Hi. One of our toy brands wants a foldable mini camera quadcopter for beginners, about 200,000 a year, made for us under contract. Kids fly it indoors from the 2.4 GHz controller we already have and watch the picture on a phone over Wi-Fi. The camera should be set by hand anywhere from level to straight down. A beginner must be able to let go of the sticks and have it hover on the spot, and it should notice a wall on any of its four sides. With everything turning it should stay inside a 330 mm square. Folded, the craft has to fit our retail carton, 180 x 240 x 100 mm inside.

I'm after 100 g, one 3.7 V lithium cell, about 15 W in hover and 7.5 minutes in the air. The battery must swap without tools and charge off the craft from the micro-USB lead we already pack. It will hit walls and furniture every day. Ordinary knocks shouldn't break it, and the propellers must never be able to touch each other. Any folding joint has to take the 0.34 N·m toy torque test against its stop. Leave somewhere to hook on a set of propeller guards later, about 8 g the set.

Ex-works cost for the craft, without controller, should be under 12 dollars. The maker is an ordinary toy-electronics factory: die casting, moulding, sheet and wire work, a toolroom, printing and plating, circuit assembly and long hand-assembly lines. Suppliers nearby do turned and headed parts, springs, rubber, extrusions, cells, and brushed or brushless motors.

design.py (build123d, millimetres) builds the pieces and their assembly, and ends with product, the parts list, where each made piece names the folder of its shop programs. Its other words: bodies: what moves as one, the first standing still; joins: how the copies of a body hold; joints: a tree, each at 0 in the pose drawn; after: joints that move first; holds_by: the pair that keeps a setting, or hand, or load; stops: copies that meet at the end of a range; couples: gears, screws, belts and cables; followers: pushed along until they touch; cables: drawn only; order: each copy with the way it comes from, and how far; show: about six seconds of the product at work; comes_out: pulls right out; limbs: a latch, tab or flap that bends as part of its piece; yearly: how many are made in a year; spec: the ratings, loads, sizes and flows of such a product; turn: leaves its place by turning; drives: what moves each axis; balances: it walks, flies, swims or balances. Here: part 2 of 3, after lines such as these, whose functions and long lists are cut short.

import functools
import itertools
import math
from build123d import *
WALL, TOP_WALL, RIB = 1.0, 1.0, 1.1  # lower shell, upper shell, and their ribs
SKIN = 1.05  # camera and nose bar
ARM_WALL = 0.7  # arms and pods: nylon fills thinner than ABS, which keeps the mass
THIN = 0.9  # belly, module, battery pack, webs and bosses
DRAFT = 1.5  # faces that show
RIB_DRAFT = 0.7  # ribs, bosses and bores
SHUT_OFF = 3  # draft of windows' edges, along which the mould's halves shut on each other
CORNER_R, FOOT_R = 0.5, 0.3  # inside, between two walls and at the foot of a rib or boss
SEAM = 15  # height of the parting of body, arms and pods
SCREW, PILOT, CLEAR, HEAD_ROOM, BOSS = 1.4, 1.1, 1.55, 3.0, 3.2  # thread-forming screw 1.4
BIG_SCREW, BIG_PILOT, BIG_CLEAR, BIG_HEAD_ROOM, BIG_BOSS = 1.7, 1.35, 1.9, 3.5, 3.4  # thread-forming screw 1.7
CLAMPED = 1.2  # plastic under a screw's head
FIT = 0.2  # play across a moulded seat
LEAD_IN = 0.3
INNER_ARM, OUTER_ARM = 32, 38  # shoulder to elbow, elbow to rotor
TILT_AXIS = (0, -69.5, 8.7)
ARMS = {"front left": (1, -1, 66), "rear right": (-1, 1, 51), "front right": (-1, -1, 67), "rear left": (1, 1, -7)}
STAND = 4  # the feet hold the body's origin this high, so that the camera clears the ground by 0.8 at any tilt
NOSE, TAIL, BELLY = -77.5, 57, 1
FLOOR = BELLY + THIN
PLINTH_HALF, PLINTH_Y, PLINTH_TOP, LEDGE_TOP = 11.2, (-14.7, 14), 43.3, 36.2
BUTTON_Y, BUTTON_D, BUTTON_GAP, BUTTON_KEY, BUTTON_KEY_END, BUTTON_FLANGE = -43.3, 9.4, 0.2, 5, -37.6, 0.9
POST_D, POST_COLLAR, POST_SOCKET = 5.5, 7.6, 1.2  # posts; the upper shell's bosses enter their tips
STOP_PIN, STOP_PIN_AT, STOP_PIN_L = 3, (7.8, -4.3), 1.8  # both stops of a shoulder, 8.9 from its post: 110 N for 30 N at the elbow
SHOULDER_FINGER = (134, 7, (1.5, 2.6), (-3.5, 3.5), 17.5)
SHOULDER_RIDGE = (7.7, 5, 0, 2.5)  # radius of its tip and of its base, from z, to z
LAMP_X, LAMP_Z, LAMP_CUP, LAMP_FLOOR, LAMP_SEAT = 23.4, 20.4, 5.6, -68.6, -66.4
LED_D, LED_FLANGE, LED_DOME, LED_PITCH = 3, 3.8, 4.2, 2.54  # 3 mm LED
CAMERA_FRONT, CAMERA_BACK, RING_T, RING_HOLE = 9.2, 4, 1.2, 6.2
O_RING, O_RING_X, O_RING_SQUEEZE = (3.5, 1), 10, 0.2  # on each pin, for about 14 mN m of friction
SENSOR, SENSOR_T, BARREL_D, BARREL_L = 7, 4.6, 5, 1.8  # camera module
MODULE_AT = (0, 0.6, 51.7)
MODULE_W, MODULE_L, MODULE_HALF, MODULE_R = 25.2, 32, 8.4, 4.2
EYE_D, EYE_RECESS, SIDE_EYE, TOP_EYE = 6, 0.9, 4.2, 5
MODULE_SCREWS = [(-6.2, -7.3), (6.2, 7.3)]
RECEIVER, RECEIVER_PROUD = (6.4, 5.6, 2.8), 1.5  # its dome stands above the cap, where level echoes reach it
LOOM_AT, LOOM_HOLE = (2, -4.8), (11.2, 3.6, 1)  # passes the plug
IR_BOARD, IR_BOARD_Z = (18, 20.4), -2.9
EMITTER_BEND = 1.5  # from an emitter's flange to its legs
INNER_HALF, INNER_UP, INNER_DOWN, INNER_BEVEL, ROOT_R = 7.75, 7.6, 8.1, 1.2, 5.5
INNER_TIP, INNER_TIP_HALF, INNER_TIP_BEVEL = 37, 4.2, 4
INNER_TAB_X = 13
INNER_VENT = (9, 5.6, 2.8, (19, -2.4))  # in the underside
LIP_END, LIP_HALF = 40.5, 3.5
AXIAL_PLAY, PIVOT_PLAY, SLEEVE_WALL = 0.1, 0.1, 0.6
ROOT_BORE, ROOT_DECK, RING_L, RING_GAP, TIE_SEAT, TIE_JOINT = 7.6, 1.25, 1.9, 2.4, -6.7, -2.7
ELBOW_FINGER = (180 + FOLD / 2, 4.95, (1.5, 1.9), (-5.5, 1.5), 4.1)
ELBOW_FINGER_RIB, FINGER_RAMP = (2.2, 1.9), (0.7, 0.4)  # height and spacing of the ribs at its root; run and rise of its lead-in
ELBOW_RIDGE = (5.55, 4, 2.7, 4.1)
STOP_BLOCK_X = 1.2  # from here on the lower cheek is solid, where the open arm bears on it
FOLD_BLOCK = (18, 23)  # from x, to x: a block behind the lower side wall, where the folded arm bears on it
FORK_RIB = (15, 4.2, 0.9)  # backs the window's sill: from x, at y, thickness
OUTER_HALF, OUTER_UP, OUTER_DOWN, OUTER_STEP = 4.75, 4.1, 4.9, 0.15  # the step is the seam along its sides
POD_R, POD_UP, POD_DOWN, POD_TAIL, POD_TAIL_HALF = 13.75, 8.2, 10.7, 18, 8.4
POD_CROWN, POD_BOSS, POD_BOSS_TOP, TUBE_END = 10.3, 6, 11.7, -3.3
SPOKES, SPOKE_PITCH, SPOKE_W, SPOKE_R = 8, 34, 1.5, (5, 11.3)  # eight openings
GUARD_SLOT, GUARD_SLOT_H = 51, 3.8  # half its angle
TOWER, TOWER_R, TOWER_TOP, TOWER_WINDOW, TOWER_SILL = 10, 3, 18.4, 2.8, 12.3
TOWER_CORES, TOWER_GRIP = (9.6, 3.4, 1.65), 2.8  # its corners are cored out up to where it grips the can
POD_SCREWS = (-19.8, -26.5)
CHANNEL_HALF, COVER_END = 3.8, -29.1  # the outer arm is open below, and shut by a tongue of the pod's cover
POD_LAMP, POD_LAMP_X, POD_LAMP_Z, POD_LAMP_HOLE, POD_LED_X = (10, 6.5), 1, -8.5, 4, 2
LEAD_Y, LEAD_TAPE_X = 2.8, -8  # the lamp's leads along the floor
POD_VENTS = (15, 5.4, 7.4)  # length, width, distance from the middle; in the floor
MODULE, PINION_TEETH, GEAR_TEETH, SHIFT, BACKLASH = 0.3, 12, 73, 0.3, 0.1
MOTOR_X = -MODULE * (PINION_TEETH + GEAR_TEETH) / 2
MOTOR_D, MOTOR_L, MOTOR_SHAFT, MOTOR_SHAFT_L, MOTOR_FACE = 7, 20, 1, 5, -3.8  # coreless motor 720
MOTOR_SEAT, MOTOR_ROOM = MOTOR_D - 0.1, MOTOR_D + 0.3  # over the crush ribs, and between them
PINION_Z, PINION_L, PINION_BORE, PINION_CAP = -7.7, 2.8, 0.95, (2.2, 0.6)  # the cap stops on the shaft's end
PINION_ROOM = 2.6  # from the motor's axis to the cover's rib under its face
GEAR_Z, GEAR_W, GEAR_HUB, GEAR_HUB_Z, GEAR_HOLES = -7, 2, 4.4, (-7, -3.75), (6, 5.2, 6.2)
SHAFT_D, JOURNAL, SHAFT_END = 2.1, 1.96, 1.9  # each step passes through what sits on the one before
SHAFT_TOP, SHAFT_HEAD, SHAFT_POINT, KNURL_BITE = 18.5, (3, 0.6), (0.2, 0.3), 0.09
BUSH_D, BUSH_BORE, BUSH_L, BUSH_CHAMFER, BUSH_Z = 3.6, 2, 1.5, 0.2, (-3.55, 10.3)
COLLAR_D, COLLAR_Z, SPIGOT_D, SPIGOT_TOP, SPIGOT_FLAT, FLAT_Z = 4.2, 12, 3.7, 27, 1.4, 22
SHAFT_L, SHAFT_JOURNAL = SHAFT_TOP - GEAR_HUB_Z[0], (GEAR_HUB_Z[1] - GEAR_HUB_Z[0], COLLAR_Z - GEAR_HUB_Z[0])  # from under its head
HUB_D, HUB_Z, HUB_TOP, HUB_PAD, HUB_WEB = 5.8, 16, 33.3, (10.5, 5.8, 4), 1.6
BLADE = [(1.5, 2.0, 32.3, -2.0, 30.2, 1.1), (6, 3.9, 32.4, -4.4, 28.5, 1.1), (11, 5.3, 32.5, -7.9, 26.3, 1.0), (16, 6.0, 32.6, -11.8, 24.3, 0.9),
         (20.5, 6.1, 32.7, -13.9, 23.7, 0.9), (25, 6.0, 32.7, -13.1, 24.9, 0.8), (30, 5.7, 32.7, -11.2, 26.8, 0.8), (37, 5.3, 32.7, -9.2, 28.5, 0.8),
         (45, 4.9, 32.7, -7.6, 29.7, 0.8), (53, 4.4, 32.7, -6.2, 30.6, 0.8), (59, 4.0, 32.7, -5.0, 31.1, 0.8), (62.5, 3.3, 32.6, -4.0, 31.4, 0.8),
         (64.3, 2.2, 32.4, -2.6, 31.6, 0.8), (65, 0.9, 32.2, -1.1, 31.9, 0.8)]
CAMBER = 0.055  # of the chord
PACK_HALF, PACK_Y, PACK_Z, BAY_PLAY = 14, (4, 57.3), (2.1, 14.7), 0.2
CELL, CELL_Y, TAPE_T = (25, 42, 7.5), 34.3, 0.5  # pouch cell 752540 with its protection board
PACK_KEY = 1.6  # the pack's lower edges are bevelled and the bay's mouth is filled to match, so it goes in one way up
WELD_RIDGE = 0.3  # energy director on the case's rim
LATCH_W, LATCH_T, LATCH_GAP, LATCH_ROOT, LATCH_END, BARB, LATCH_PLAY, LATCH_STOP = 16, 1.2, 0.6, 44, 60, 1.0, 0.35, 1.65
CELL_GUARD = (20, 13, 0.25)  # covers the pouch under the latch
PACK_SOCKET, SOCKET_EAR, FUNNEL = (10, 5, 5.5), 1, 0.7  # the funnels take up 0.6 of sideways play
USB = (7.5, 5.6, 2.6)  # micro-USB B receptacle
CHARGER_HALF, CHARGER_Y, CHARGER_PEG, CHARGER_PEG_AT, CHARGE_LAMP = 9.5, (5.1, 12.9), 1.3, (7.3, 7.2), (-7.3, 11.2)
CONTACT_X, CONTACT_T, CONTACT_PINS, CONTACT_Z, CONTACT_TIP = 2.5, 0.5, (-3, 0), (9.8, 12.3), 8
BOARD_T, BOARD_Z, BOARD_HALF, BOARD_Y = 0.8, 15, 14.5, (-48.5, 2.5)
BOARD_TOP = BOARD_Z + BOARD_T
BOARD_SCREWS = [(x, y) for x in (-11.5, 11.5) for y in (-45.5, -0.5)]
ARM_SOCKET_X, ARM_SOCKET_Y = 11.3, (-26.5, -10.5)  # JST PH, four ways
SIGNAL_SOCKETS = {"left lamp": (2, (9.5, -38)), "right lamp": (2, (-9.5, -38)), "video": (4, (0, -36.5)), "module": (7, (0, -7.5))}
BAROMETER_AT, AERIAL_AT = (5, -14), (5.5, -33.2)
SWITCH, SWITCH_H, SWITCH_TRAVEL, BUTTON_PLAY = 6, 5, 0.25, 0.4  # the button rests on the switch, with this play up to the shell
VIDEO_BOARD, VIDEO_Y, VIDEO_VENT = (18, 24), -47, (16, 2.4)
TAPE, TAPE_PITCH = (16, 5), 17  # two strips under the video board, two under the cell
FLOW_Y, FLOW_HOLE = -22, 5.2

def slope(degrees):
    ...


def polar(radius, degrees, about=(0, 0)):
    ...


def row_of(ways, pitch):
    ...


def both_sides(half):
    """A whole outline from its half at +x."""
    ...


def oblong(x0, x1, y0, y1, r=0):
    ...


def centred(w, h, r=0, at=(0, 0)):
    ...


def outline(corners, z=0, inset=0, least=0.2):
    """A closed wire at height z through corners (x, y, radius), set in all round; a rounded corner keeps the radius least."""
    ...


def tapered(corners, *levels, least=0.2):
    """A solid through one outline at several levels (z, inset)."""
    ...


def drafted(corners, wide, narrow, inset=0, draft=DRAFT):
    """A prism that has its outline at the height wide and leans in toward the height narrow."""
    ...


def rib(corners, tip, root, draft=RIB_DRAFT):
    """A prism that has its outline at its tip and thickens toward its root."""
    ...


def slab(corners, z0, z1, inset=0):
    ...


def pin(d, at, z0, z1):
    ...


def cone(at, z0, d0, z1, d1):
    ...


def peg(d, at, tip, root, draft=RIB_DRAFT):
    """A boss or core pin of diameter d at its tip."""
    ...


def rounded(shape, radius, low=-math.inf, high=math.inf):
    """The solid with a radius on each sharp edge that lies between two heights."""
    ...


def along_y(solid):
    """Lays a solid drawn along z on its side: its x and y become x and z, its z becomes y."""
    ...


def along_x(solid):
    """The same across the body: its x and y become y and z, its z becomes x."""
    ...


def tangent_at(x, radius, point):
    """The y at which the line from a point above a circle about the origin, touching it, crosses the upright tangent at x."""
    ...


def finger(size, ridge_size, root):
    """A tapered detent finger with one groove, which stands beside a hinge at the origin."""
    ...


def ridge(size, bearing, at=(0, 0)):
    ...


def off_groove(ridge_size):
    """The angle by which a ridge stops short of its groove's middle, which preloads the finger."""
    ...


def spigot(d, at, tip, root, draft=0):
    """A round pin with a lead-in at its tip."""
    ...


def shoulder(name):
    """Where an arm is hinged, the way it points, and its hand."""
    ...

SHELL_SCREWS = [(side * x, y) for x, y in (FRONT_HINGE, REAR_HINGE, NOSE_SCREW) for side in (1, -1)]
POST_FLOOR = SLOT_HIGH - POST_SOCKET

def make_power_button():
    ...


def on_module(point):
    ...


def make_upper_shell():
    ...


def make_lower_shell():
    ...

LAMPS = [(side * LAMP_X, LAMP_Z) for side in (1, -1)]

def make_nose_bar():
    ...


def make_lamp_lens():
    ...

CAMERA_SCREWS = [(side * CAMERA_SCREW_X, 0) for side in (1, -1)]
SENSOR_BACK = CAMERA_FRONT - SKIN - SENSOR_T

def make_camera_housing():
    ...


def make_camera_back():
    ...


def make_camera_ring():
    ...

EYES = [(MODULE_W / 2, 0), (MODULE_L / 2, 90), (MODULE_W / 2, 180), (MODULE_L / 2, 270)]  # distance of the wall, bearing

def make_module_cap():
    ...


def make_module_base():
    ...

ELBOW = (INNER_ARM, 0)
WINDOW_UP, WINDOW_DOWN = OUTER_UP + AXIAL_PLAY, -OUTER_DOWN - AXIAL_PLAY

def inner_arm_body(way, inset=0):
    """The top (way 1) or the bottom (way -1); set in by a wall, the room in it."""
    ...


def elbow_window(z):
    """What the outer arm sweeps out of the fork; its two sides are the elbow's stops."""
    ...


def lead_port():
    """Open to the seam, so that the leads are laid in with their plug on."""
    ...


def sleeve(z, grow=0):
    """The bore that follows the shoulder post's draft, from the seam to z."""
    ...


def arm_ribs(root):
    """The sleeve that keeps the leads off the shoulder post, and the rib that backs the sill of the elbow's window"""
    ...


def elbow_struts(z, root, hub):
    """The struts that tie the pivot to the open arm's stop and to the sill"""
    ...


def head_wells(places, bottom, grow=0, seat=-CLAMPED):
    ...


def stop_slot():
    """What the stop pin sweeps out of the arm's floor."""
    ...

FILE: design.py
def make_inner_arm_top_a():
    ceiling, click = INNER_UP - ARM_WALL / 2, SHOULDER_FINGER[0] - off_groove(SHOULDER_RIDGE)
    with BuildPart() as top:
        add([inner_arm_body(1), ridge(SHOULDER_RIDGE, click)])
        add(inner_arm_body(1, ARM_WALL), mode=Mode.SUBTRACT)
        add([elbow_window(WINDOW_UP), lead_port()], mode=Mode.SUBTRACT)
        add(arm_ribs(ceiling))
        web = rib(oblong(POST_D / 2, ROOT_R, -ARM_WALL, ARM_WALL), 0, ceiling).rotate(Axis.Z, click)  # backs the ridge
        add(web & inner_arm_body(1, ARM_WALL / 2))
        add(sleeve(INNER_UP), mode=Mode.SUBTRACT)
        # the elbow's post, and the spine and struts that hold it
        add(spigot(BOSS, ELBOW, TIE_JOINT, ceiling, 0.55))
        add(rib(oblong(FORK_RIB[0] + 5, INNER_ARM, -ARM_WALL / 2, ARM_WALL / 2), WINDOW_UP, ceiling))
        add(elbow_struts(WINDOW_UP, ceiling, BOSS / 3))
        add(pin(PILOT, ELBOW, TIE_JOINT, TIE_JOINT + 5), mode=Mode.SUBTRACT)
    return top.part


def make_inner_arm_bottom_a():
    floor, inside = ARM_WALL / 2 - INNER_DOWN, inner_arm_body(-1, ARM_WALL / 2)
    with BuildPart() as bottom:
        add(inner_arm_body(-1))
        add(slab(oblong(INNER_TIP - 1.5, LIP_END, -LIP_HALF, LIP_HALF, 1), WINDOW_DOWN - THIN, WINDOW_DOWN))  # lip under the outer arm
        add(inner_arm_body(-1, ARM_WALL), mode=Mode.SUBTRACT)
        add(rib(oblong(INNER_ARM + STOP_BLOCK_X, INNER_TIP, -INNER_HALF, 0.5 - OUTER_HALF), 0, floor) & inside)
        add(rib(oblong(*FOLD_BLOCK, FORK_RIB[1], INNER_HALF), 0, floor) & inside)
        add(elbow_window(WINDOW_DOWN), mode=Mode.SUBTRACT)
        add(arm_ribs(floor))
        x, y = STOP_PIN_AT  # pad round the shoulder's stop pin
        add(slab(oblong(x - 2.6, x + 3.3, -INNER_HALF, y + 4.2, 2), floor, STOP_PIN_L - INNER_DOWN) & inside)
        add([sleeve(-INNER_DOWN), stop_slot()], mode=Mode.SUBTRACT)
        # ring that enters the outer arm's root from below, and the boss of the screw that ties the fork
        top = RING_L - OUTER_DOWN
        ring = ROOT_BORE + 2 * (OUTER_UP - ROOT_DECK + OUTER_DOWN - RING_L) * slope(0.55) - PIVOT_PLAY
        gap = slab(oblong(INNER_ARM - ring, INNER_ARM, -RING_GAP / 2, RING_GAP / 2), ARM_WALL - INNER_DOWN, 0)
        add(spigot(ring, ELBOW, top, floor, 0.55).cut(peg(ring - 2 * ARM_WALL - 0.1, ELBOW, floor, top + 0.1), gap))
        add(elbow_struts(WINDOW_DOWN, floor, ring - ARM_WALL))
        add([peg(BOSS, ELBOW, TIE_JOINT, floor), peg(ring - ARM_WALL, ELBOW, TIE_SEAT + THIN, floor).cut(gap),
             peg(HEAD_ROOM + 2 * ARM_WALL, ELBOW, TIE_SEAT + THIN, floor)])
        add([*head_wells([INNER_ARM], -INNER_DOWN, seat=TIE_SEAT), pin(CLEAR, ELBOW, TIE_SEAT, TIE_JOINT)], mode=Mode.SUBTRACT)
        for side in (1, -1):  # ribs that locate the top
            add(rib(oblong(INNER_TAB_X, INNER_TAB_X + ARM_WALL, side * (INNER_HALF - 2.2), side * (INNER_HALF - 0.6)), 0, floor))
            add(slab(oblong(INNER_TAB_X, INNER_TAB_X + ARM_WALL, side * (INNER_HALF - 2.2), side * (INNER_HALF - ARM_WALL - FIT / 2)), 0, 1.2))
        add(slab(centred(*INNER_VENT), -INNER_DOWN, 2 - INNER_DOWN), mode=Mode.SUBTRACT)
        add(finger(ELBOW_FINGER, ELBOW_RIDGE, floor).translate((*ELBOW, 0)))
        # two low ribs tie the finger's root to the ring and to the side wall
        height, spacing = ELBOW_FINGER_RIB
        ties = [rib(oblong((ring - ARM_WALL) / 2 - 0.2, INNER_HALF + 2, y - ARM_WALL / 2, y + ARM_WALL / 2), ARM_WALL - INNER_DOWN + height, floor)
                for y in row_of(2, spacing)]
        add([tie.rotate(Axis.Z, ELBOW_FINGER[0]).translate((*ELBOW, 0)) & inside for tie in ties])
    return bottom.part


def mirrored(part):
    with BuildPart() as other:
        add(mirror(part, about=Plane.XZ, mode=Mode.PRIVATE))
    return other.part


def make_inner_arm_top_b():
    return mirrored(make_inner_arm_top_a())


def make_inner_arm_bottom_b():
    return mirrored(make_inner_arm_bottom_a())


# ================================================================ outer arm and pod
POD_CORNER = tangent_at(POD_R, POD_R, (-POD_TAIL, POD_TAIL_HALF))
POD_PLAN = [(-POD_TAIL, -POD_TAIL_HALF, 1.8), (POD_R, -POD_CORNER, POD_R), (POD_R, POD_CORNER, POD_R), (-POD_TAIL, POD_TAIL_HALF, 1.8)]
PIVOT, MOTOR_AT = (-OUTER_ARM, 0), (MOTOR_X, 0)
MOTOR_END = MOTOR_FACE + MOTOR_L
SKIRT_END = MOTOR_X + 0.8  # the arm's side walls run on into the pod, just past the motor's axis
OUTER_PLAN = [(-OUTER_ARM - OUTER_HALF, -OUTER_HALF, OUTER_HALF), (SKIRT_END, -OUTER_HALF), (SKIRT_END, OUTER_HALF),
              (-OUTER_ARM - OUTER_HALF, OUTER_HALF, OUTER_HALF)]
ARM_COLLAR = oblong(-POD_TAIL - 1.2, 1 - POD_TAIL, -OUTER_HALF - 1, OUTER_HALF + 1, 0.5)  # where the arm meets the pod
ELBOW_CLICKS = [side * (ELBOW_FINGER[0] + off_groove(ELBOW_RIDGE)) for side in (1, -1)]


def edged(plan, h, inset=0):
    """A drafted prism from the seam to h, with a bevelled edge."""
    way, lean = math.copysign(1, h), (abs(h) - 0.5) * slope(DRAFT)
    return tapered(plan, (0, inset), (h - way * (0.5 + inset / 2), inset + lean), (h - way * inset, inset / 2 + 0.5 + lean + 0.2 * bool(inset)))


def pod_body(way, inset=0):
    """The pod's top (way 1) or its cover (way -1); set in by a wall, the room in it."""
    if way < 0:
        return edged(POD_PLAN, -POD_DOWN, inset)
    return edged(POD_PLAN, POD_UP, inset).fuse(cone((0, 0), POD_UP - inset, 2 * POD_R - 3 - inset, POD_CROWN - inset, POD_BOSS - 1))


def arm_channel():
    """The room in the outer arm: the round bore of its root, a passage for the leads, and the channel."""
    ceiling, low = OUTER_UP - ARM_WALL, -OUTER_DOWN - 1
    passage, channel = oblong(-OUTER_ARM, 5 - OUTER_ARM, -1.1, 1.1), oblong(4.4 - OUTER_ARM, SKIRT_END + 1, -CHANNEL_HALF, CHANNEL_HALF)
    return [peg(ROOT_BORE, PIVOT, OUTER_UP - ROOT_DECK, low, 0.55), drafted(passage, OUTER_UP - ROOT_DECK, low, draft=-0.55),
            drafted(channel, ceiling, low, draft=-0.55)]


def guard_slot():
    return rib([polar(8, -GUARD_SLOT), polar(24, -GUARD_SLOT), polar(24, GUARD_SLOT), polar(8, GUARD_SLOT)], GUARD_SLOT_H, -1, SHUT_OFF)


def tower_windows():
    """Four windows from the tower's top, which bare the motor's can."""
    top = TOWER_TOP + 1
    window = both_sides([(TOWER_WINDOW / 2 - 0.1, TOWER_SILL, 1.2), (TOWER_WINDOW / 2 - 0.1 + (top - TOWER_SILL) * slope(SHUT_OFF), top)])
    cutter = along_x(slab(window, 2, TOWER)).cut(peg(MOTOR_D - 1, (0, 0), top, TOWER_SILL - 1, SHUT_OFF))
    return [cutter.rotate(Axis.Z, 90 * k).translate((*MOTOR_AT, 0)) for k in range(4)]


def make_outer_arm():
    ceiling = OUTER_UP - ARM_WALL
    with BuildPart() as arm:
        add([pod_body(1), drafted(ARM_COLLAR, 0, OUTER_UP + 1)])
        add(pod_body(1, ARM_WALL), mode=Mode.SUBTRACT)
        add([edged(OUTER_PLAN, OUTER_UP), drafted(OUTER_PLAN, 0, -OUTER_DOWN, OUTER_STEP, 0.55)])
        add(rib(oblong(0.3 - POD_TAIL, SKIRT_END, -OUTER_HALF, OUTER_HALF), 0, POD_UP - 0.4))  # ties the arm's walls to the tower
        add([ridge(ELBOW_RIDGE, bearing, PIVOT) for bearing in ELBOW_CLICKS])
        add(arm_channel(), mode=Mode.SUBTRACT)
        # gussets that back the root where it meets the stop
        gusset = [(x - OUTER_ARM, z) for x, z in ((4.2, -OUTER_DOWN), (4.7, -OUTER_DOWN), (5.7, ceiling + 0.2), (4.2, ceiling + 0.2))]
        add([along_y(slab(gusset, side * 1.2, side * (CHANNEL_HALF + 0.2))) for side in (1, -1)])
        add(guard_slot(), mode=Mode.SUBTRACT)
        opening = [polar(r, a) for r, a in ((SPOKE_R[0] - 0.5, -SPOKE_PITCH / 2), (SPOKE_R[1] + 1.2, -SPOKE_PITCH / 2),
                                            (SPOKE_R[1] + 1.2, SPOKE_PITCH / 2), (SPOKE_R[0] - 0.5, SPOKE_PITCH / 2))]
        add([slab([(*c, 1.1) for c in opening], 6, 13, SPOKE_W / 2).rotate(Axis.Z, (k - (SPOKES - 1) / 2) * SPOKE_PITCH) for k in range(SPOKES)],
            mode=Mode.SUBTRACT)
        # bearing tube with the seats of the two bushes
        add([peg(BUSH_D + 2 * ARM_WALL, (0, 0), TUBE_END, POD_CROWN - 1), peg(POD_BOSS - 0.1, (0, 0), POD_BOSS_TOP, POD_CROWN - 1.2)])
        # web that ties the tube to the motor, and ribs that guide the can down to its lower end
        web = rib(oblong(MOTOR_X + 3, -2.2, -0.3, 0.3), TUBE_END + 0.5, POD_CROWN)
        add(web & pod_body(1, ARM_WALL / 2).fuse(pin(2 * POD_TAIL, (0, 0), -POD_DOWN, 0)))
        add([rib(centred(*size, at=at), TUBE_END, ceiling + 0.5) for size, at in (((0.6, 8.4), MOTOR_AT), ((1.4, 0.6), (MOTOR_X - 3.7, 0)))])
        add(peg(BUSH_BORE + 0.7, (0, 0), BUSH_Z[1], BUSH_Z[0]), mode=Mode.SUBTRACT)
        add([pin(BUSH_D - KNURL_BITE, (0, 0), z, z + BUSH_L) for z in BUSH_Z], mode=Mode.SUBTRACT)
        # motor tower
        add(tapered(centred(TOWER, TOWER, TOWER_R, MOTOR_AT), (ceiling, 0.2), (POD_UP - 0.4, 0), (TOWER_TOP - 1.1, 0.2), (TOWER_TOP, 1.1)))
        guides = [slab(centred(*size, at=MOTOR_AT), 0, MOTOR_END) for size in ((TOWER, 0.8), (0.8, TOWER))]  # crush ribs
        add([pin(MOTOR_SEAT, MOTOR_AT, -OUTER_DOWN, MOTOR_END), peg(MOTOR_ROOM, MOTOR_AT, MOTOR_END - TOWER_GRIP, ceiling, 0.55).cut(*guides)],
            mode=Mode.SUBTRACT)
        add(cone(MOTOR_AT, TUBE_END, MOTOR_SEAT + 2 * LEAD_IN, TUBE_END + 1.2, MOTOR_SEAT), mode=Mode.SUBTRACT)
        add([pin(MOTOR_D - 2.3, MOTOR_AT, MOTOR_END, TOWER_TOP - ARM_WALL), pin(3.2, MOTOR_AT, MOTOR_END, TOWER_TOP)], mode=Mode.SUBTRACT)
        for a in (45, 135):
            grooves = [rib(centred(9, 1.2, 0.55), TOWER_TOP - ARM_WALL - 0.1, 3), rib(centred(*TOWER_CORES), MOTOR_END - TOWER_GRIP - 1, 3)]
            add([groove.rotate(Axis.Z, a).translate((*MOTOR_AT, 0)) for groove in grooves], mode=Mode.SUBTRACT)
        add(tower_windows(), mode=Mode.SUBTRACT)
        # seat of the elbow's post, and screw bosses
        add(pin(BOSS + 2 * (OUTER_UP - TIE_JOINT - LEAD_IN) * slope(0.55) + PIVOT_PLAY, PIVOT, 0, INNER_UP), mode=Mode.SUBTRACT)
        add([peg(BOSS, (x, 0), 0, OUTER_UP - ARM_WALL / 2) for x in POD_SCREWS])
        add([pin(PILOT, (x, 0), 0, OUTER_UP - 0.8) for x in POD_SCREWS], mode=Mode.SUBTRACT)
    return arm.part


def cover_notch():
    """The outer arm's side walls pass through the cover's tail."""
    half = OUTER_HALF - OUTER_STEP + 0.05
    return rib(oblong(-POD_TAIL - 1.25, 2 - POD_TAIL, -half, half), -OUTER_DOWN - FIT / 2, 1, SHUT_OFF)


def make_pod_cover():
    floor, tongue = ARM_WALL - POD_DOWN, CHANNEL_HALF - 0.03
    with BuildPart() as cover:
        add([pod_body(-1), drafted(ARM_COLLAR, 0, -OUTER_DOWN - 0.8)])
        add(drafted(oblong(POD_R - 1, POD_R + 0.7, -1.7, 1.7, 0.6), 0, -POD_DOWN, draft=RIB_DRAFT))  # rib and foot at the tip
        add(cone((POD_R - 1.3, 0), -POD_DOWN + 0.4, 3.4, -POD_DOWN - 1, 3))
        add([pod_body(-1, ARM_WALL), cover_notch()], mode=Mode.SUBTRACT)
        # tongue that shuts the arm, and the rib that keeps the motor up in its tower
        add(slab(oblong(COVER_END, 0.6 - POD_TAIL, -tongue, tongue), -OUTER_DOWN, ARM_WALL - OUTER_DOWN))
        add(slab(oblong(-POD_TAIL - 1.4, 0.6 - POD_TAIL, -tongue, tongue), -OUTER_DOWN - 0.3, -OUTER_DOWN))
        add(rib(oblong(0.5 - POD_TAIL, MOTOR_X - PINION_ROOM, -0.5, 0.5), MOTOR_FACE - FIT / 2, floor - 0.3))
        add([peg(HEAD_ROOM + 2 * ARM_WALL, (x, 0), 0, ARM_WALL / 2 - OUTER_DOWN) for x in POD_SCREWS])
        add(peg(HEAD_ROOM + 2 * ARM_WALL + 0.1, (POD_SCREWS[0], 0), 1 - POD_DOWN, ARM_WALL / 2 - OUTER_DOWN))
        add([*head_wells(POD_SCREWS, -POD_DOWN), *(pin(CLEAR, (x, 0), 0, -2) for x in POD_SCREWS)], mode=Mode.SUBTRACT)
        for a in (-75, 75):  # ribs that locate it in the pod's top
            add(rib(oblong(POD_R - 1.85, POD_R - 0.6, -ARM_WALL / 2, ARM_WALL / 2), 0, floor - 0.4).rotate(Axis.Z, a))
            add(slab(oblong(POD_R - 1.85, POD_R - ARM_WALL - FIT / 2, -ARM_WALL / 2, ARM_WALL / 2), 0, 1.2).rotate(Axis.Z, a))
        # the lamp board's ledges and window
        add([slab(centred(POD_LAMP[0] - 2, WALL, at=(POD_LAMP_X, side * (POD_LAMP[1] - WALL) / 2)), floor - 0.2, POD_LAMP_Z - BOARD_T)
             for side in (1, -1)])
        add(pin(POD_LAMP_HOLE, (POD_LAMP_X + POD_LED_X, 0), -POD_DOWN, floor), mode=Mode.SUBTRACT)
        add([slab(centred(*POD_VENTS[:2], POD_VENTS[1] / 2, (-1, side * POD_VENTS[2])), -POD_DOWN, floor) for side in (1, -1)], mode=Mode.SUBTRACT)
    return cover.part


# ================================================================ drive
def teeth(count, shift):
    """Involute teeth of 20 degrees, the first on +x."""
    pitch = MODULE * count / 2
    base, root, tip = pitch * math.cos(math.radians(20)), pitch - MODULE * (1.25 - shift), pitch + MODULE * (0.95 + shift)
    involute = lambda r: math.degrees(math.tan(a := math.acos(min(base / r, 1))) - a)
    half = lambda r: math.degrees((MODULE * (math.pi / 2 + 2 * shift * slope(20)) - BACKLASH / 2) / (2 * pitch)) + involute(pitch) - involute(r)
    low, edges = max(base, root), []
    for k in range(count):
        up, down = ([polar(r, 360 * k / count + way * half(r)) for r in (low, (low + tip) / 2, tip)] for way in (-1, 1))
        start, end, following = polar(root, 360 * k / count - half(low)), polar(root, 360 * k / count + half(low)), polar(root,
                360 * (k + 1) / count - half(low))
        edges += [Edge.make_three_point_arc(*up), Edge.make_line(up[2], down[2]), Edge.make_three_point_arc(*down), Edge.make_line(end, following)]
        edges += [Edge.make_line(start, up[0]), Edge.make_line(down[0], end)] if low > root else []
    return Face(Wire(edges))


def make_main_gear():
    count, d, radius = GEAR_HOLES
    with BuildPart() as gear:
        extrude(teeth(GEAR_TEETH, -SHIFT), GEAR_W, dir=(0, 0, 1))
        add(pin(MODULE * GEAR_TEETH - 3, (0, 0), THIN, GEAR_W), mode=Mode.SUBTRACT)
        add(pin(GEAR_HUB, (0, 0), *(z - GEAR_Z for z in GEAR_HUB_Z)))
        with PolarLocations(radius, count):
            Hole(d / 2)
        Hole((SHAFT_D - KNURL_BITE) / 2)
    return gear.part


PINION_FLOOR = MOTOR_FACE - MOTOR_SHAFT_L - PINION_Z


def make_pinion():
    with BuildPart() as pinion:
        extrude(teeth(PINION_TEETH, SHIFT), PINION_L, dir=(0, 0, 1))
        add(peg(PINION_CAP[0], (0, 0), PINION_FLOOR - PINION_CAP[1], 0))
        add(pin(PINION_BORE, (0, 0), PINION_FLOOR, PINION_L), mode=Mode.SUBTRACT)
        add(cone((0, 0), PINION_L - 0.2, PINION_BORE, PINION_L, MOTOR_SHAFT + 0.2), mode=Mode.SUBTRACT)
    return pinion.part


def make_rotor_shaft():
    """Knurled for the gear and for the collar, ground between."""
    (rim, head), (low, high), (point_r, point_l) = (SHAFT_HEAD[0] / 2, SHAFT_HEAD[1]), SHAFT_JOURNAL, SHAFT_POINT
    r, journal, end = SHAFT_D / 2, JOURNAL / 2, SHAFT_END / 2
    with BuildPart() as shaft:
        with BuildSketch(Plane.XZ):
            Polygon((0, -head), (rim - point_r, -head), (rim, point_r - head), (rim, 0), (r, 0), (r, low), (journal, low), (journal, high - 0.1),
                    (end, high), (end, SHAFT_L - point_l), (end - point_r, SHAFT_L), (0, SHAFT_L), align=None)
        revolve(axis=Axis.Z)
    return shaft.part


def make_bush():
    """Knurled outside."""
    with BuildPart() as bush:
        Cylinder(BUSH_D / 2, BUSH_L, align=(Align.CENTER, Align.CENTER, Align.MIN))
        chamfer(bush.edges().group_by(Axis.Z)[-1], BUSH_CHAMFER)
        Hole(BUSH_BORE / 2)
    return bush.part


def beyond_flats(half, low):
    """What lies outside the two flats by which a collar drives its propeller."""
    return [drafted(oblong(side * half, side * 4, -3, 3), SPIGOT_TOP + 0.1, low, draft=RIB_DRAFT) for side in (1, -1)]


def make_collar():
    with BuildPart() as collar:
        add(peg(COLLAR_D, (0, 0), COLLAR_Z, HUB_Z - 0.05))
        add(peg(SPIGOT_D - 0.3, (0, 0), SPIGOT_TOP, HUB_Z - 0.05))
        add(beyond_flats(SPIGOT_FLAT, FLAT_Z), mode=Mode.SUBTRACT)
        add([pin(SHAFT_END - KNURL_BITE, (0, 0), COLLAR_Z, SHAFT_TOP), pin(PILOT, (0, 0), SHAFT_TOP, SPIGOT_TOP)], mode=Mode.SUBTRACT)
        add(cone((0, 0), COLLAR_Z, SHAFT_END + LEAD_IN, COLLAR_Z + LEAD_IN, SHAFT_END - KNURL_BITE), mode=Mode.SUBTRACT)
    return collar.part


def camber_line(row, lift=0):
    """Leading edge, crest and trailing edge of a blade's section."""
    r, y0, z0, y1, z1, _ = row
    return (r, y0, z0 + lift), (r, (y0 + y1) / 2, (z0 + z1) / 2 + CAMBER * math.hypot(y1 - y0, z1 - z0) + lift), (r, y1, z1 + lift)


@functools.cache
def blade():
    sections = []
    for row in BLADE:
        over, under = camber_line(row, row[5] / 2), camber_line(row, -row[5] / 2)
        sections.append(Wire([Edge.make_spline(over, parameters=[0, 1, 2]), Edge.make_line(over[2], under[2]),
                              Edge.make_spline(under[::-1], parameters=[0, 1, 2]), Edge.make_line(under[0], over[0])]))
    return Solid.make_loft(sections)


def make_propeller_b():
    """Turns anticlockwise, seen from above."""
    with BuildPart() as propeller:
        add([blade(), blade().rotate(Axis.Z, 180)])
        add(peg(HUB_D - 0.35, (0, 0), HUB_Z, HUB_TOP - HUB_PAD[2]))
        add(slab(centred(*HUB_PAD[:2], HUB_PAD[1] / 2), HUB_TOP - HUB_PAD[2], HUB_TOP))  # pad that carries the blades' roots
        socket = peg(SPIGOT_D - 0.15, (0, 0), SPIGOT_TOP, HUB_Z)
        add(socket.cut(*beyond_flats(SPIGOT_FLAT + 0.07, FLAT_Z + 0.3)), mode=Mode.SUBTRACT)
        add([peg(HEAD_ROOM + 0.2, (0, 0), SPIGOT_TOP + HUB_WEB, HUB_TOP + 1), pin(CLEAR, (0, 0), SPIGOT_TOP, HUB_TOP)], mode=Mode.SUBTRACT)
    return propeller.part


def make_propeller_a():
    return mirrored(make_propeller_b())


# ================================================================ battery
PACK = oblong(-PACK_HALF, PACK_HALF, *PACK_Y, 1.5)
LID_Z = PACK_Z[1] - THIN
CELL_Z = PACK_Z[0] + THIN + TAPE_T
SOCKET_Z = LID_Z - PACK_SOCKET[2]
CHARGER_Z = SOCKET_Z - USB[2] - BOARD_T
CHARGER_PEGS = [(side * CHARGER_PEG_AT[0], CHARGER_PEG_AT[1]) for side in (1, -1)]


def case_body(inset=0):
    """The case with its keying bevels; set in by a wall, the room in it."""
    x, z = PACK_HALF - PACK_KEY - 0.15 - inset * math.sqrt(2), PACK_Z[0]
    keyed = along_y(slab(both_sides([(x - 1, z - 1), (x + 15, z + 15)]), 0, LATCH_END))
    return drafted(PACK, LID_Z, PACK_Z[0] + inset, inset, RIB_DRAFT) & keyed


def case_notches():
    """For the two sockets, which fill them, and under the latch."""
    notch = lambda w, y, z: rib(centred(w, 3, at=(0, y)), z, LID_Z + 1, SHUT_OFF)
    return [notch(PACK_SOCKET[0] + FIT / 2, PACK_Y[0], SOCKET_Z), notch(USB[0] + FIT, PACK_Y[0], CHARGER_Z + BOARD_T),
            notch(LATCH_W + 2 * LATCH_GAP, PACK_Y[1], LID_Z - LATCH_STOP)]


def weld_ridge(grow=0):
    """The energy director all round the case's rim; grown, the lid's trap for its flash."""
    middle, foot, crest, top = THIN / 2, 0.25, 0.03 + grow, LID_Z + WELD_RIDGE - 0.04 * bool(grow)
    ring = tapered(PACK, (LID_Z, middle - foot), (top, middle - crest)).cut(tapered(PACK, (LID_Z, middle + foot), (top, middle + crest)))
    return ring.cut(*case_notches())


def make_battery_case():
    with BuildPart() as case:
        add(rounded(case_body(), CORNER_R + THIN, high=SOCKET_Z - 1))
        add([rounded(case_body(THIN), CORNER_R, high=SOCKET_Z - 1), *case_notches()], mode=Mode.SUBTRACT)
        add(weld_ridge())
        # pegs and a ledge for the charge board, and a pinhole for its lamp
        floor = PACK_Z[0] + THIN / 2
        add([peg(CHARGER_PEG + 1.1, at, CHARGER_Z, floor) for at in CHARGER_PEGS])
        add([spigot(CHARGER_PEG, at, CHARGER_Z + BOARD_T + 0.5, CHARGER_Z) for at in CHARGER_PEGS])
        add(rib(oblong(-USB[0] / 2, USB[0] / 2, PACK_Y[0] + 0.6, CHARGER_Y[0] + 0.6), CHARGER_Z, floor))
        add(pin(1.1, CHARGE_LAMP, 0, CHARGER_Z), mode=Mode.SUBTRACT)
    return case.part

def make_battery_lid():
    catch, half, top = TAIL - TOP_WALL - LATCH_PLAY, LATCH_W / 2, PACK_Z[1]
    with BuildPart() as lid:
        add(slab(PACK, LID_Z, top))
        add(weld_ridge(0.15), mode=Mode.SUBTRACT)
        for side in (1, -1):
            edge, back = PACK_HALF - THIN - FIT / 2, PACK_Y[0] + PACK_SOCKET[1]
            # tongues that locate it for welding, and a buttress that takes the plugging force off the socket
            add([slab(oblong(side * (edge - THIN), side * edge, y, y + 6), LID_Z - 1, LID_Z) for y in (PACK_Y[0] + 1.3, PACK_Y[1] - 7.3)])
            buttress = [(back, LID_Z), (back + 0.04, LID_Z - 4), (back + 1.5, LID_Z - 4), (back + 4, LID_Z)]
            add(along_x(slab(buttress, -PACK_HALF, PACK_HALF)) & rib(centred(SKIN, 12, at=(side * (PACK_SOCKET[0] - SKIN) / 2, back)), LID_Z - 4, top))
            add(slab(oblong(side * half, side * (half + LATCH_GAP), LATCH_ROOT, LATCH_END), LID_Z, top), mode=Mode.SUBTRACT)
        # the latch: a tongue with a barb behind the tail wall and a thumb tab outside
        under = top - LATCH_T
        add(along_x(slab([(LATCH_ROOT - 3, LID_Z), (LATCH_ROOT - 1, under), (LATCH_END, under), (LATCH_END, top + 0.7), (LATCH_END - 1.2, top + 0.7),
                          (LATCH_END - 1.8, top), (catch, top), (catch, top + BARB), (catch - 0.5, top + BARB), (catch - 3, top),
                          (LATCH_ROOT - 3, top)], -half, half)))
    return lid.part


# a blade in the flat: x along the craft, y up from the board's underside
CONTACT_LOW, CONTACT_HIGH = (z - BOARD_Z for z in CONTACT_Z)
CONTACT_LEG, CONTACT_LEG_H = 1, 1.7
CONTACT = [(CONTACT_PINS[0] - 1.3, CONTACT_LOW, 0.3), (CONTACT_TIP, CONTACT_LOW, 0.8), (CONTACT_TIP, CONTACT_HIGH, 0.8),
           (CONTACT_PINS[1] + 1.3, CONTACT_HIGH, 0.5), (CONTACT_PINS[1] + 1.3, 0, 0.3),
           *[c for x in CONTACT_PINS[::-1] for c in ((x + CONTACT_LEG / 2, 0, 0.1), (x + CONTACT_LEG / 2, CONTACT_LEG_H, 0.3),
                                                     (x - CONTACT_LEG / 2, CONTACT_LEG_H, 0.3), (x - CONTACT_LEG / 2, 0, 0.1))],
           (CONTACT_PINS[0] - 1.3, 0, 0.3)]


def make_battery_blade():
    with BuildPart() as contact:
        extrude(Face(outline(CONTACT)), CONTACT_T, dir=(0, 0, 1))
    return contact.part


# ================================================================ bare boards
PH_PITCH, PH_HOLE, SIGNAL_PITCH, SIGNAL_HOLE, CONTACT_HOLE, LEG_HOLE, LOOM_PAD_HOLE = 2, 0.75, 1.25, 0.5, 1.3, 0.8, 0.5
BOARD_HOLE = 1.6
FLIGHT_OUTLINE = oblong(-BOARD_HALF, BOARD_HALF, *BOARD_Y, 2)
IR_OUTLINE = centred(*IR_BOARD, 1)
LAMP_OUTLINE = centred(*POD_LAMP, 1)
CHARGER_OUTLINE = oblong(-CHARGER_HALF, CHARGER_HALF, *CHARGER_Y, 1)
ARM_SOCKETS = {name: (side * ARM_SOCKET_X, ARM_SOCKET_Y[end > 0]) for name, (side, end, _) in ARMS.items()}
EMITTER_BACK = LED_DOME + 1 + 0.2  # from the module's wall to the back of an emitter's flange
EMITTERS = [(polar(reach - EMITTER_BACK - EYE_RECESS * (k % 2), bearing), bearing) for k, (reach, bearing) in enumerate(EYES)]
EMITTER_LEGS = [[polar(side * LED_PITCH / 2, bearing + 90, polar(-EMITTER_BEND, bearing, at)) for side in (1, -1)] for at, bearing in EMITTERS]
RECEIVER_LEGS = [(x, 0) for x in row_of(3, LED_PITCH)]
LAMP_PADS = [(-3.7, side * 1.5) for side in (1, -1)]
CELL_PADS = [(6.8 + x, 11.3) for x in row_of(3, 1.5)]  # plus, minus, thermistor
LOOM_PADS = [(LOOM_AT[0] + x, LOOM_AT[1]) for x in row_of(7, SIGNAL_PITCH)]


def bare_board(corners, *holes):
    with BuildPart() as board:
        extrude(Face(outline(corners)), BOARD_T, dir=(0, 0, 1))
        for d, places in holes:
            with Locations(*places):
                Hole(d / 2)
    return board.part


def make_flight_board():
    return bare_board(FLIGHT_OUTLINE, (BOARD_HOLE, BOARD_SCREWS), (CONTACT_HOLE, [(side * CONTACT_X, y) for side in (1, -1) for y in CONTACT_PINS]),
                      (PH_HOLE, [(x, y + d) for x, y in ARM_SOCKETS.values() for d in row_of(4, PH_PITCH)]),
                      (SIGNAL_HOLE, [AERIAL_AT, *((x + d, y) for ways, (x, y) in SIGNAL_SOCKETS.values() for d in row_of(ways, SIGNAL_PITCH))]))


def make_infrared_board():
    return bare_board(IR_OUTLINE, (BIG_CLEAR, MODULE_SCREWS), (LEG_HOLE, [*RECEIVER_LEGS, *(leg for pair in EMITTER_LEGS for leg in pair)]),
                      (LOOM_PAD_HOLE, LOOM_PADS))


def make_charge_board():
    return bare_board(CHARGER_OUTLINE, (CHARGER_PEG + FIT / 2, CHARGER_PEGS), (LOOM_PAD_HOLE, CELL_PADS))


def make_lamp_board():
    return bare_board(LAMP_OUTLINE, (LOOM_PAD_HOLE, LAMP_PADS))


# ================================================================ bought parts
UP = (Align.CENTER, Align.CENTER, Align.MIN)


def make_screw(d, length):
    """Pan head, cross recess, thread-forming."""
    head, high = round(1.9 * d, 1), 0.82 * d
    with BuildPart() as screw:
        with BuildSketch(Plane.XZ):
            Polygon((0, -length), (0.15, -length), (d / 2, 0.8 * d - length), (d / 2, 0), (head / 2, 0), (head / 2, 0.58 * high), (0.35 * head, high),
                    (0, high), align=None)
        revolve(axis=Axis.Z)
        with Locations((0, 0, high)):
            Box(0.55 * head, 0.25 * d, high, mode=Mode.SUBTRACT)
            Box(0.25 * d, 0.55 * head, high, mode=Mode.SUBTRACT)
    return screw.part


def make_motor_can():
    with BuildPart() as can:
        with Locations((0, 0, -MOTOR_L)):
            Cylinder(MOTOR_D / 2, MOTOR_L, align=UP)
        fillet(can.edges().group_by(Axis.Z)[-1], 0.4)
        Cylinder(1.25, 0.5, align=UP)  # nose of the front bearing
        add([pin(MOTOR_D - 1, (0, 0), -MOTOR_L, 0.4 - MOTOR_L), pin(MOTOR_SHAFT + 0.06, (0, 0), 1, 2 - MOTOR_L)], mode=Mode.SUBTRACT)
    return can.part


def make_motor_shaft():
    with BuildPart() as shaft:
        add(pin(MOTOR_SHAFT, (0, 0), 3 - MOTOR_L, MOTOR_SHAFT_L))
        chamfer(shaft.edges().group_by(Axis.Z)[-1], 0.1)
    return shaft.part


def led_body():
    with BuildPart() as led:
        Cylinder(LED_D / 2, 1 + LED_DOME, align=UP)
        fillet(led.edges().group_by(Axis.Z)[-1], LED_D / 2 - 0.1)
        Cylinder(LED_FLANGE / 2, 1, align=UP)
    return led.part


def make_nose_lamp():
    with BuildPart() as lamp:
        add(led_body())
        add([slab(centred(0.5, 0.5, at=(0, y)), -4, 0) for y in row_of(2, LED_PITCH)])
    return lamp.part


def make_emitter():
    """Looks along +x, its legs bent down."""
    bent = [(0, 0.22), (-EMITTER_BEND - 0.22, 0.22), (-EMITTER_BEND - 0.22, IR_BOARD_Z - 1), (0.22 - EMITTER_BEND, IR_BOARD_Z - 1),
            (0.22 - EMITTER_BEND, -0.22), (0, -0.22)]
    with BuildPart() as emitter:
        add(led_body().rotate(Axis.Y, 90))
        add([along_y(slab(bent, y - 0.22, y + 0.22)) for y in row_of(2, LED_PITCH)])
    return emitter.part


def make_receiver():
    """Stands on the board, with its dome through the cap."""
    (w, length, t), top = RECEIVER, MODULE_HALF - THIN - 0.1
    with BuildPart() as receiver:
        add(pin(TOP_EYE - 0.6, (0, 0), top - 1, MODULE_HALF + RECEIVER_PROUD))
        fillet(receiver.edges().group_by(Axis.Z)[-1], 2)
        add(slab(centred(w, length, 0.5), top - t, top))
        add([slab(centred(0.44, 0.44, at=leg), IR_BOARD_Z - 1, top - t) for leg in RECEIVER_LEGS])
    return receiver.part


def make_camera_module():
    with BuildPart() as module:
        add(slab(centred(SENSOR, SENSOR, 0.5), 0, SENSOR_T))
        add(pin(BARREL_D, (0, 0), SENSOR_T, SENSOR_T + BARREL_L))
        add(cone((0, 0), SENSOR_T + BARREL_L - 0.5, 2.2, SENSOR_T + BARREL_L, 3.6), mode=Mode.SUBTRACT)
    return module.part


FLOW_T = 3.6


def make_flow_camera():
    with BuildPart() as module:
        add(slab(centred(SENSOR, SENSOR, 0.5), 0, FLOW_T))
        add(pin(BARREL_D, (0, 0), -0.8, 0))
        add(cone((0, 0), -0.8, 3.2, -0.4, 2), mode=Mode.SUBTRACT)
    return module.part


def make_video_board():
    with BuildPart() as board:
        add(slab(centred(*VIDEO_BOARD, 1), 0, BOARD_T))
        add(slab(centred(12, 12, 0.5, (-1, 0)), BOARD_T, BOARD_T + 1.6))  # radio's shield
        add([slab(centred(9, 3, at=(0, side * 9.5)), BOARD_T, BOARD_T + 1.2) for side in (1, -1)])  # ribbon sockets
    return board.part


def make_pad(w, length, t):
    with BuildPart() as pad:
        Box(w, length, t, align=UP)
    return pad.part


def make_barometer_foam():
    with BuildPart() as foam:
        Box(4.5, 4.2, 3, align=UP)
        Box(2.7, 2.3, 1.8, align=UP, mode=Mode.SUBTRACT)
    return foam.part


def make_cell():
    w, length, t = CELL
    with BuildPart() as cell:
        with Locations((0, 2, 0)):
            Box(w, length - 4, t, align=UP)
        fillet(cell.edges().filter_by(Axis.Y), 0.3 * t)
        with Locations((0, 2 - length / 2, t / 2)):
            Box(w - 2, 4, 4)  # protection board under tape
    return cell.part


def make_pack_socket():
    """Its ears lie behind the case's wall; each slot opens in a funnel."""
    (w, length, _), front, half = PACK_SOCKET, PACK_Y[0], CONTACT_T / 2
    slot = both_sides([(half + FUNNEL, front), (half, front + 2 * FUNNEL), (half, CONTACT_TIP + 0.4)])
    with BuildPart() as socket:
        add(slab(oblong(-w / 2, w / 2, front, front + length), SOCKET_Z, LID_Z))
        add(slab(oblong(-w / 2 - SOCKET_EAR, w / 2 + SOCKET_EAR, front + WALL, front + WALL + SOCKET_EAR), SOCKET_Z, LID_Z))
        add([slab(slot, CONTACT_Z[0] - 0.5, CONTACT_Z[1] + 0.5).translate((x, 0, 0)) for x in (-CONTACT_X, CONTACT_X)], mode=Mode.SUBTRACT)
    return socket.part


def make_charge_socket():
    """Micro-USB B, its mouth at y = 0; the plug's room is 6.9 x 1.85."""
    w, length, h = USB
    mouth = both_sides([(2.7, 0.35), (3.45, 1.1), (3.45, 2.2)])
    with BuildPart() as socket:
        add(along_y(slab(oblong(-w / 2, w / 2, 0, h, 0.5), 0, length)))
        add(along_y(slab(mouth, 0, 3.5)), mode=Mode.SUBTRACT)
        add(slab(oblong(-2.5, 2.5, 0.8, 3.5), 1.3, 1.9))  # tongue
    return socket.part


# JST PH and Molex PicoBlade. pitch: length beyond the end pins, width, socket's height, plug's top, pin, middle of the body from the pins
CONNECTORS = {PH_PITCH: (1.95, 4.5, 6, 8, 0.5, -0.55), SIGNAL_PITCH: (1.5, 3.2, 4.2, 5.7, 0.32, 0.45)}
PLUG_GRIP = 0.04


def plug_nose(ways, pitch, play=0):
    end, w, high, _, _, y = CONNECTORS[pitch]
    length = (ways - 1) * pitch + 2 * end
    key = slab(centred(1.2 + play, 1.2, at=(0, y + w / 2 - 0.6)), 2, high)
    return slab(centred(length - 1 + play, w - 1.2 + play, at=(0, y)), 1.2, high).fuse(key)


def make_socket(ways, pitch):
    end, w, high, _, leg, y = CONNECTORS[pitch]
    with BuildPart() as socket:
        with Locations((0, y)):
            Box((ways - 1) * pitch + 2 * end, w, high, align=UP)
        add(plug_nose(ways, pitch, -PLUG_GRIP), mode=Mode.SUBTRACT)
        add([slab(centred(leg, leg, at=(x, 0)), -2.2, 0) for x in row_of(ways, pitch)])
    return socket.part


def make_plug(ways, pitch):
    end, w, high, top, _, y = CONNECTORS[pitch]
    with BuildPart() as plug:
        add(plug_nose(ways, pitch))
        add(slab(centred((ways - 1) * pitch + 2 * end, w - 0.6, at=(0, y)), high, top))
    return plug.part


def make_o_ring():
    with BuildPart() as ring:
        Torus(sum(O_RING) / 2, O_RING[1] / 2)
    return ring.part


def make_lead_tape():
    """As it lies, pressed down over two leads."""
    with BuildPart() as tape:
        Box(4, 9, 0.25, align=UP)
        with Locations((0, LEAD_Y), (0, -LEAD_Y)):
            Box(4, 1, 0.75, align=UP)
            Box(4, 0.5, 0.5, align=UP, mode=Mode.SUBTRACT)
    return tape.part


def make_switch_body():
    leg = [(2.7, 1), (2.7, 1.3), (3.7, 1.3), (3.7, 0.3), (4.5, 0.3), (4.5, 0), (3.4, 0), (3.4, 1)]
    with BuildPart() as body:
        Box(SWITCH, SWITCH, 3.5, align=UP)
        add(pin(3.7, (0, 0), 2.2, 4), mode=Mode.SUBTRACT)
        add([along_y(slab([(side * x, z) for x, z in leg], y - 0.35, y + 0.35)) for side in (1, -1) for y in (-2.25, 2.25)])
    return body.part


def make_switch_button():
    with BuildPart() as button:
        add(pin(3.5, (0, 0), 2.7, SWITCH_H))
        chamfer(button.edges().group_by(Axis.Z)[-1], 0.15)
    return button.part


# ================================================================ places
NAMES = list(ARMS)
BODY = Pos(0, 0, STAND)
SHOULDERS = [BODY * Location((*at, SEAM), (0, 0, heading)) for at, heading, _ in map(shoulder, ARMS)]
HANDS = [shoulder(name)[2] for name in ARMS]
PODS = [place * Pos(INNER_ARM + OUTER_ARM, 0, 0) for place in SHOULDERS]
ROTORS = [Location(pod.position, (0, 0, ARMS[name][2])) for pod, name in zip(PODS, ARMS)]
OVER = Rot(180, 0, 0)
MOTORS = [pod * Pos(MOTOR_X, 0, MOTOR_FACE) * OVER for pod in PODS]
CAMERA = BODY * Location(TILT_AXIS, (90, 0, 0))
ON_MODULE = BODY * Location(MODULE_AT)
ARM_PLUGS = [BODY * Location((*ARM_SOCKETS[name], BOARD_TOP), (0, 0, 90 * ARMS[name][0])) for name in ARMS]
SIGNAL_PLUGS = {name: BODY * Location((*at, BOARD_TOP)) for name, (_, at) in SIGNAL_SOCKETS.items()}

if __name__ == "__main__":
    top_a, top_b, bottom_a, bottom_b = make_inner_arm_top_a(), make_inner_arm_top_b(), make_inner_arm_bottom_a(), make_inner_arm_bottom_b()
    outer_arm, pod_cover, lamp_board, bush = make_outer_arm(), make_pod_cover(), make_lamp_board(), make_bush()
    can, motor_shaft, pinion = make_motor_can(), make_motor_shaft(), make_pinion()
    gear, shaft, collar, propeller_a, propeller_b = make_main_gear(), make_rotor_shaft(), make_collar(), make_propeller_a(), make_propeller_b()
    lens, lamp, emitter, contact = make_lamp_lens(), make_nose_lamp(), make_emitter(), make_battery_blade()
    short_screw, long_screw = make_screw(SCREW, 4), make_screw(SCREW, 8)
    shell_screw, module_screw = make_screw(BIG_SCREW, 6), make_screw(BIG_SCREW, 12)
    arm_socket, arm_plug = make_socket(4, PH_PITCH), make_plug(4, PH_PITCH)
    lamp_socket, lamp_plug = make_socket(2, SIGNAL_PITCH), make_plug(2, SIGNAL_PITCH)
    o_ring, tape, lead_tape = make_o_ring(), make_pad(*TAPE, TAPE_T), make_lead_tape()
    assembly = Compound(children=[
        BODY * make_lower_shell(),  # Lower shell-1
        BODY * make_upper_shell(),  # Upper shell-1
        *[BODY * Pos(*at, POST_FLOOR - CLAMPED) * OVER * shell_screw for at in SHELL_SCREWS],  # Shell screw
        BODY * make_power_button(),  # Power button-1
        BODY * make_nose_bar(),  # Nose bar-1
        *[BODY * Location((x, LAMP_FLOOR, z), (90, 0, 180 * (x > 0))) * lens for x, z in LAMPS],  # Lamp lens
        *[BODY * Location((x, LAMP_SEAT + 1, z), (90, 0, 0)) * lamp for x, z in LAMPS],  # Nose lamp
        CAMERA * make_camera_housing(),  # Camera housing-1
        CAMERA * make_camera_back(),  # Camera back-1
        CAMERA * Pos(0, 0, CAMERA_FRONT) * make_camera_ring(),  # Camera ring-1
        CAMERA * Pos(0, 0, SENSOR_BACK) * make_camera_module(),  # Camera module-1
        *[CAMERA * Pos(*at, -CAMERA_BACK) * OVER * long_screw for at in CAMERA_SCREWS],  # Camera screw
        *[CAMERA * Location((side * O_RING_X, 0, 0), (0, 90, 0)) * o_ring for side in (1, -1)],  # Camera O-ring
        ON_MODULE * make_module_base(),  # Module base-1
        ON_MODULE * make_module_cap(),  # Module cap-1
        ON_MODULE * Pos(0, 0, IR_BOARD_Z) * make_infrared_board(),  # Infrared board-1
        *[ON_MODULE * Location((*at, 0), (0, 0, bearing)) * emitter for at, bearing in EMITTERS],  # Infrared emitter
        ON_MODULE * make_receiver(),  # Infrared receiver-1
        *[BODY * Pos(*on_module(at), PLINTH_TOP - TOP_WALL) * OVER * module_screw for at in MODULE_SCREWS],  # Module screw
        BODY * Pos(0, 0, BOARD_Z) * make_flight_board(),  # Flight board-1
        *[BODY * Pos(*at, BOARD_TOP) * short_screw for at in BOARD_SCREWS],  # Board screw
        *[BODY * Location(Plane((x - CONTACT_T / 2, 0, BOARD_Z), (0, 1, 0), (1, 0, 0))) * contact for x in (CONTACT_X, -CONTACT_X)],  # Battery blade
        BODY * Pos(0, BUTTON_Y, BOARD_TOP) * make_switch_body(),  # Power switch-1
        BODY * Pos(0, BUTTON_Y, BOARD_TOP) * make_switch_button(),  # Switch button-1
        BODY * Pos(*BAROMETER_AT, BOARD_TOP) * make_barometer_foam(),  # Barometer foam-1
        *[place * arm_socket for place in ARM_PLUGS],  # Arm socket
        *[place * arm_plug for place in ARM_PLUGS],  # Arm plug
        *[SIGNAL_PLUGS[name] * lamp_socket for name in ("left lamp", "right lamp")],  # Lamp socket
        *[SIGNAL_PLUGS[name] * lamp_plug for name in ("left lamp", "right lamp")],  # Lamp plug
        SIGNAL_PLUGS["video"] * make_socket(4, SIGNAL_PITCH),  # Video socket-1
        SIGNAL_PLUGS["video"] * make_plug(4, SIGNAL_PITCH),  # Video plug-1
        SIGNAL_PLUGS["module"] * make_socket(7, SIGNAL_PITCH),  # Module socket-1
        SIGNAL_PLUGS["module"] * make_plug(7, SIGNAL_PITCH),  # Module plug-1
        *[BODY * Pos(0, y + d, z) * tape for y, z in ((VIDEO_Y, FLOOR), (CELL_Y, CELL_Z - TAPE_T)) for d in row_of(2, TAPE_PITCH)],  # Foam tape
        BODY * Pos(0, VIDEO_Y, FLOOR + TAPE_T) * make_video_board(),  # Video board-1
        BODY * Pos(0, FLOW_Y, FLOOR) * make_flow_camera(),  # Flow camera-1
        BODY * make_battery_case(),  # Battery case-1
        BODY * make_battery_lid(),  # Battery lid-1
        BODY * Pos(0, CELL_Y, CELL_Z) * make_cell(),  # Cell-1
        BODY * make_pack_socket(),  # Battery socket-1
        BODY * Pos(0, CELL_Y + (CELL[1] - CELL_GUARD[1]) / 2, CELL_Z + CELL[2]) * make_pad(*CELL_GUARD),  # Cell guard-1
        BODY * Pos(0, 0, CHARGER_Z) * make_charge_board(),  # Charge board-1
        BODY * Pos(0, PACK_Y[0], CHARGER_Z + BOARD_T) * make_charge_socket(),  # Charge socket-1
        *[place * top_a for place in SHOULDERS[:2]],  # Inner arm top A
        *[place * top_b for place in SHOULDERS[2:]],  # Inner arm top B
        *[place * bottom_a for place in SHOULDERS[:2]],  # Inner arm bottom A
        *[place * bottom_b for place in SHOULDERS[2:]],  # Inner arm bottom B
        *[place * Pos(*ELBOW, TIE_SEAT) * OVER * long_screw for place in SHOULDERS],  # Arm screw
        *[pod * outer_arm for pod in PODS],  # Outer arm
        *[pod * pod_cover for pod in PODS],  # Pod cover
        *[pod * Pos(x, 0, -CLAMPED) * OVER * short_screw for pod in PODS for x in POD_SCREWS],  # Pod screw
        *[pod * Pos(POD_LAMP_X, 0, POD_LAMP_Z) * OVER * lamp_board for pod in PODS],  # Lamp board
        *[pod * Pos(LEAD_TAPE_X, 0, ARM_WALL - POD_DOWN) * lead_tape for pod in PODS],  # Lead tape
        *[pod * place * bush for pod in PODS for place in (Pos(0, 0, BUSH_Z[0]), Pos(0, 0, BUSH_Z[1] + BUSH_L) * OVER)],  # Bush
        *[place * can for place in MOTORS],  # Motor
        *[place * motor_shaft for place in MOTORS],  # Motor shaft
        *[pod * Pos(MOTOR_X, 0, PINION_Z) * pinion for pod in PODS],  # Pinion
        *[pod * Pos(0, 0, GEAR_Z) * gear for pod in PODS],  # Main gear
        *[pod * Pos(0, 0, GEAR_HUB_Z[0]) * shaft for pod in PODS],  # Rotor shaft
        *[place * collar for place in ROTORS],  # Collar
        *[place * propeller_a for place in ROTORS[:2]],  # Propeller A
        *[place * propeller_b for place in ROTORS[2:]],  # Propeller B
        *[place * Pos(0, 0, SPIGOT_TOP + HUB_WEB) * long_screw for place in ROTORS],  # Propeller screw
    ])


# ================================================================ the product
def point(place, *xyz):
    return [round(v, 3) for v in (place * Pos(*xyz)).position]


def way(place, *xyz):
    return [round(v, 4) for v in ((place * Pos(*xyz)).position - place.position).normalized()]


def copies(piece, *numbers):
    return [f"{piece}-{n}" for n in numbers]


def handed(piece, k):
    return f"{piece} {'AB'[k // 2]}-{k % 2 + 1}"


def put(names, side=None, travel=15):
    return {"put": [names] if isinstance(names, str) else names, **({"from": side, "travel": travel} if side else {})}


def moulded(folder, material="ABS", finish="#1b1b1d plastic"):
    return {"folder": folder, "material": material, "finish": finish}


def bought(name, material, finish, grams):
    return {"bought": name, "material": material, "finish": finish, "grams": grams}


ABOVE, BELOW, AHEAD, BEHIND = [0, 0, 1], [0, 0, -1], [0, -1, 0], [0, 1, 0]
# For folding, the blades are turned nearly along their arms. They lock nothing: the elbows only wait for them
PARKED = {f"{name} rotor": (HANDS[k] * (ARMS[name][2] - shoulder(name)[1]) - 15) % 180 for k, name in enumerate(ARMS)}
RUN_DOWN = {"front left rotor": 1494, "rear right rotor": 1504, "front right rotor": 1532, "rear left rotor": 1460}
PACKED = {"front left rotor": 1584, "rear right rotor": 1684, "front right rotor": 1632, "rear left rotor": 1640}
every = lambda joint, value: {f"{name} {joint}": value for name in ARMS}
bodies, joints, stops, couples, drives, limbs, followers, joins, arm_steps, cables = {"frame": ["Lower shell-1"]}, [], [], [], [], [], [], [], [], []
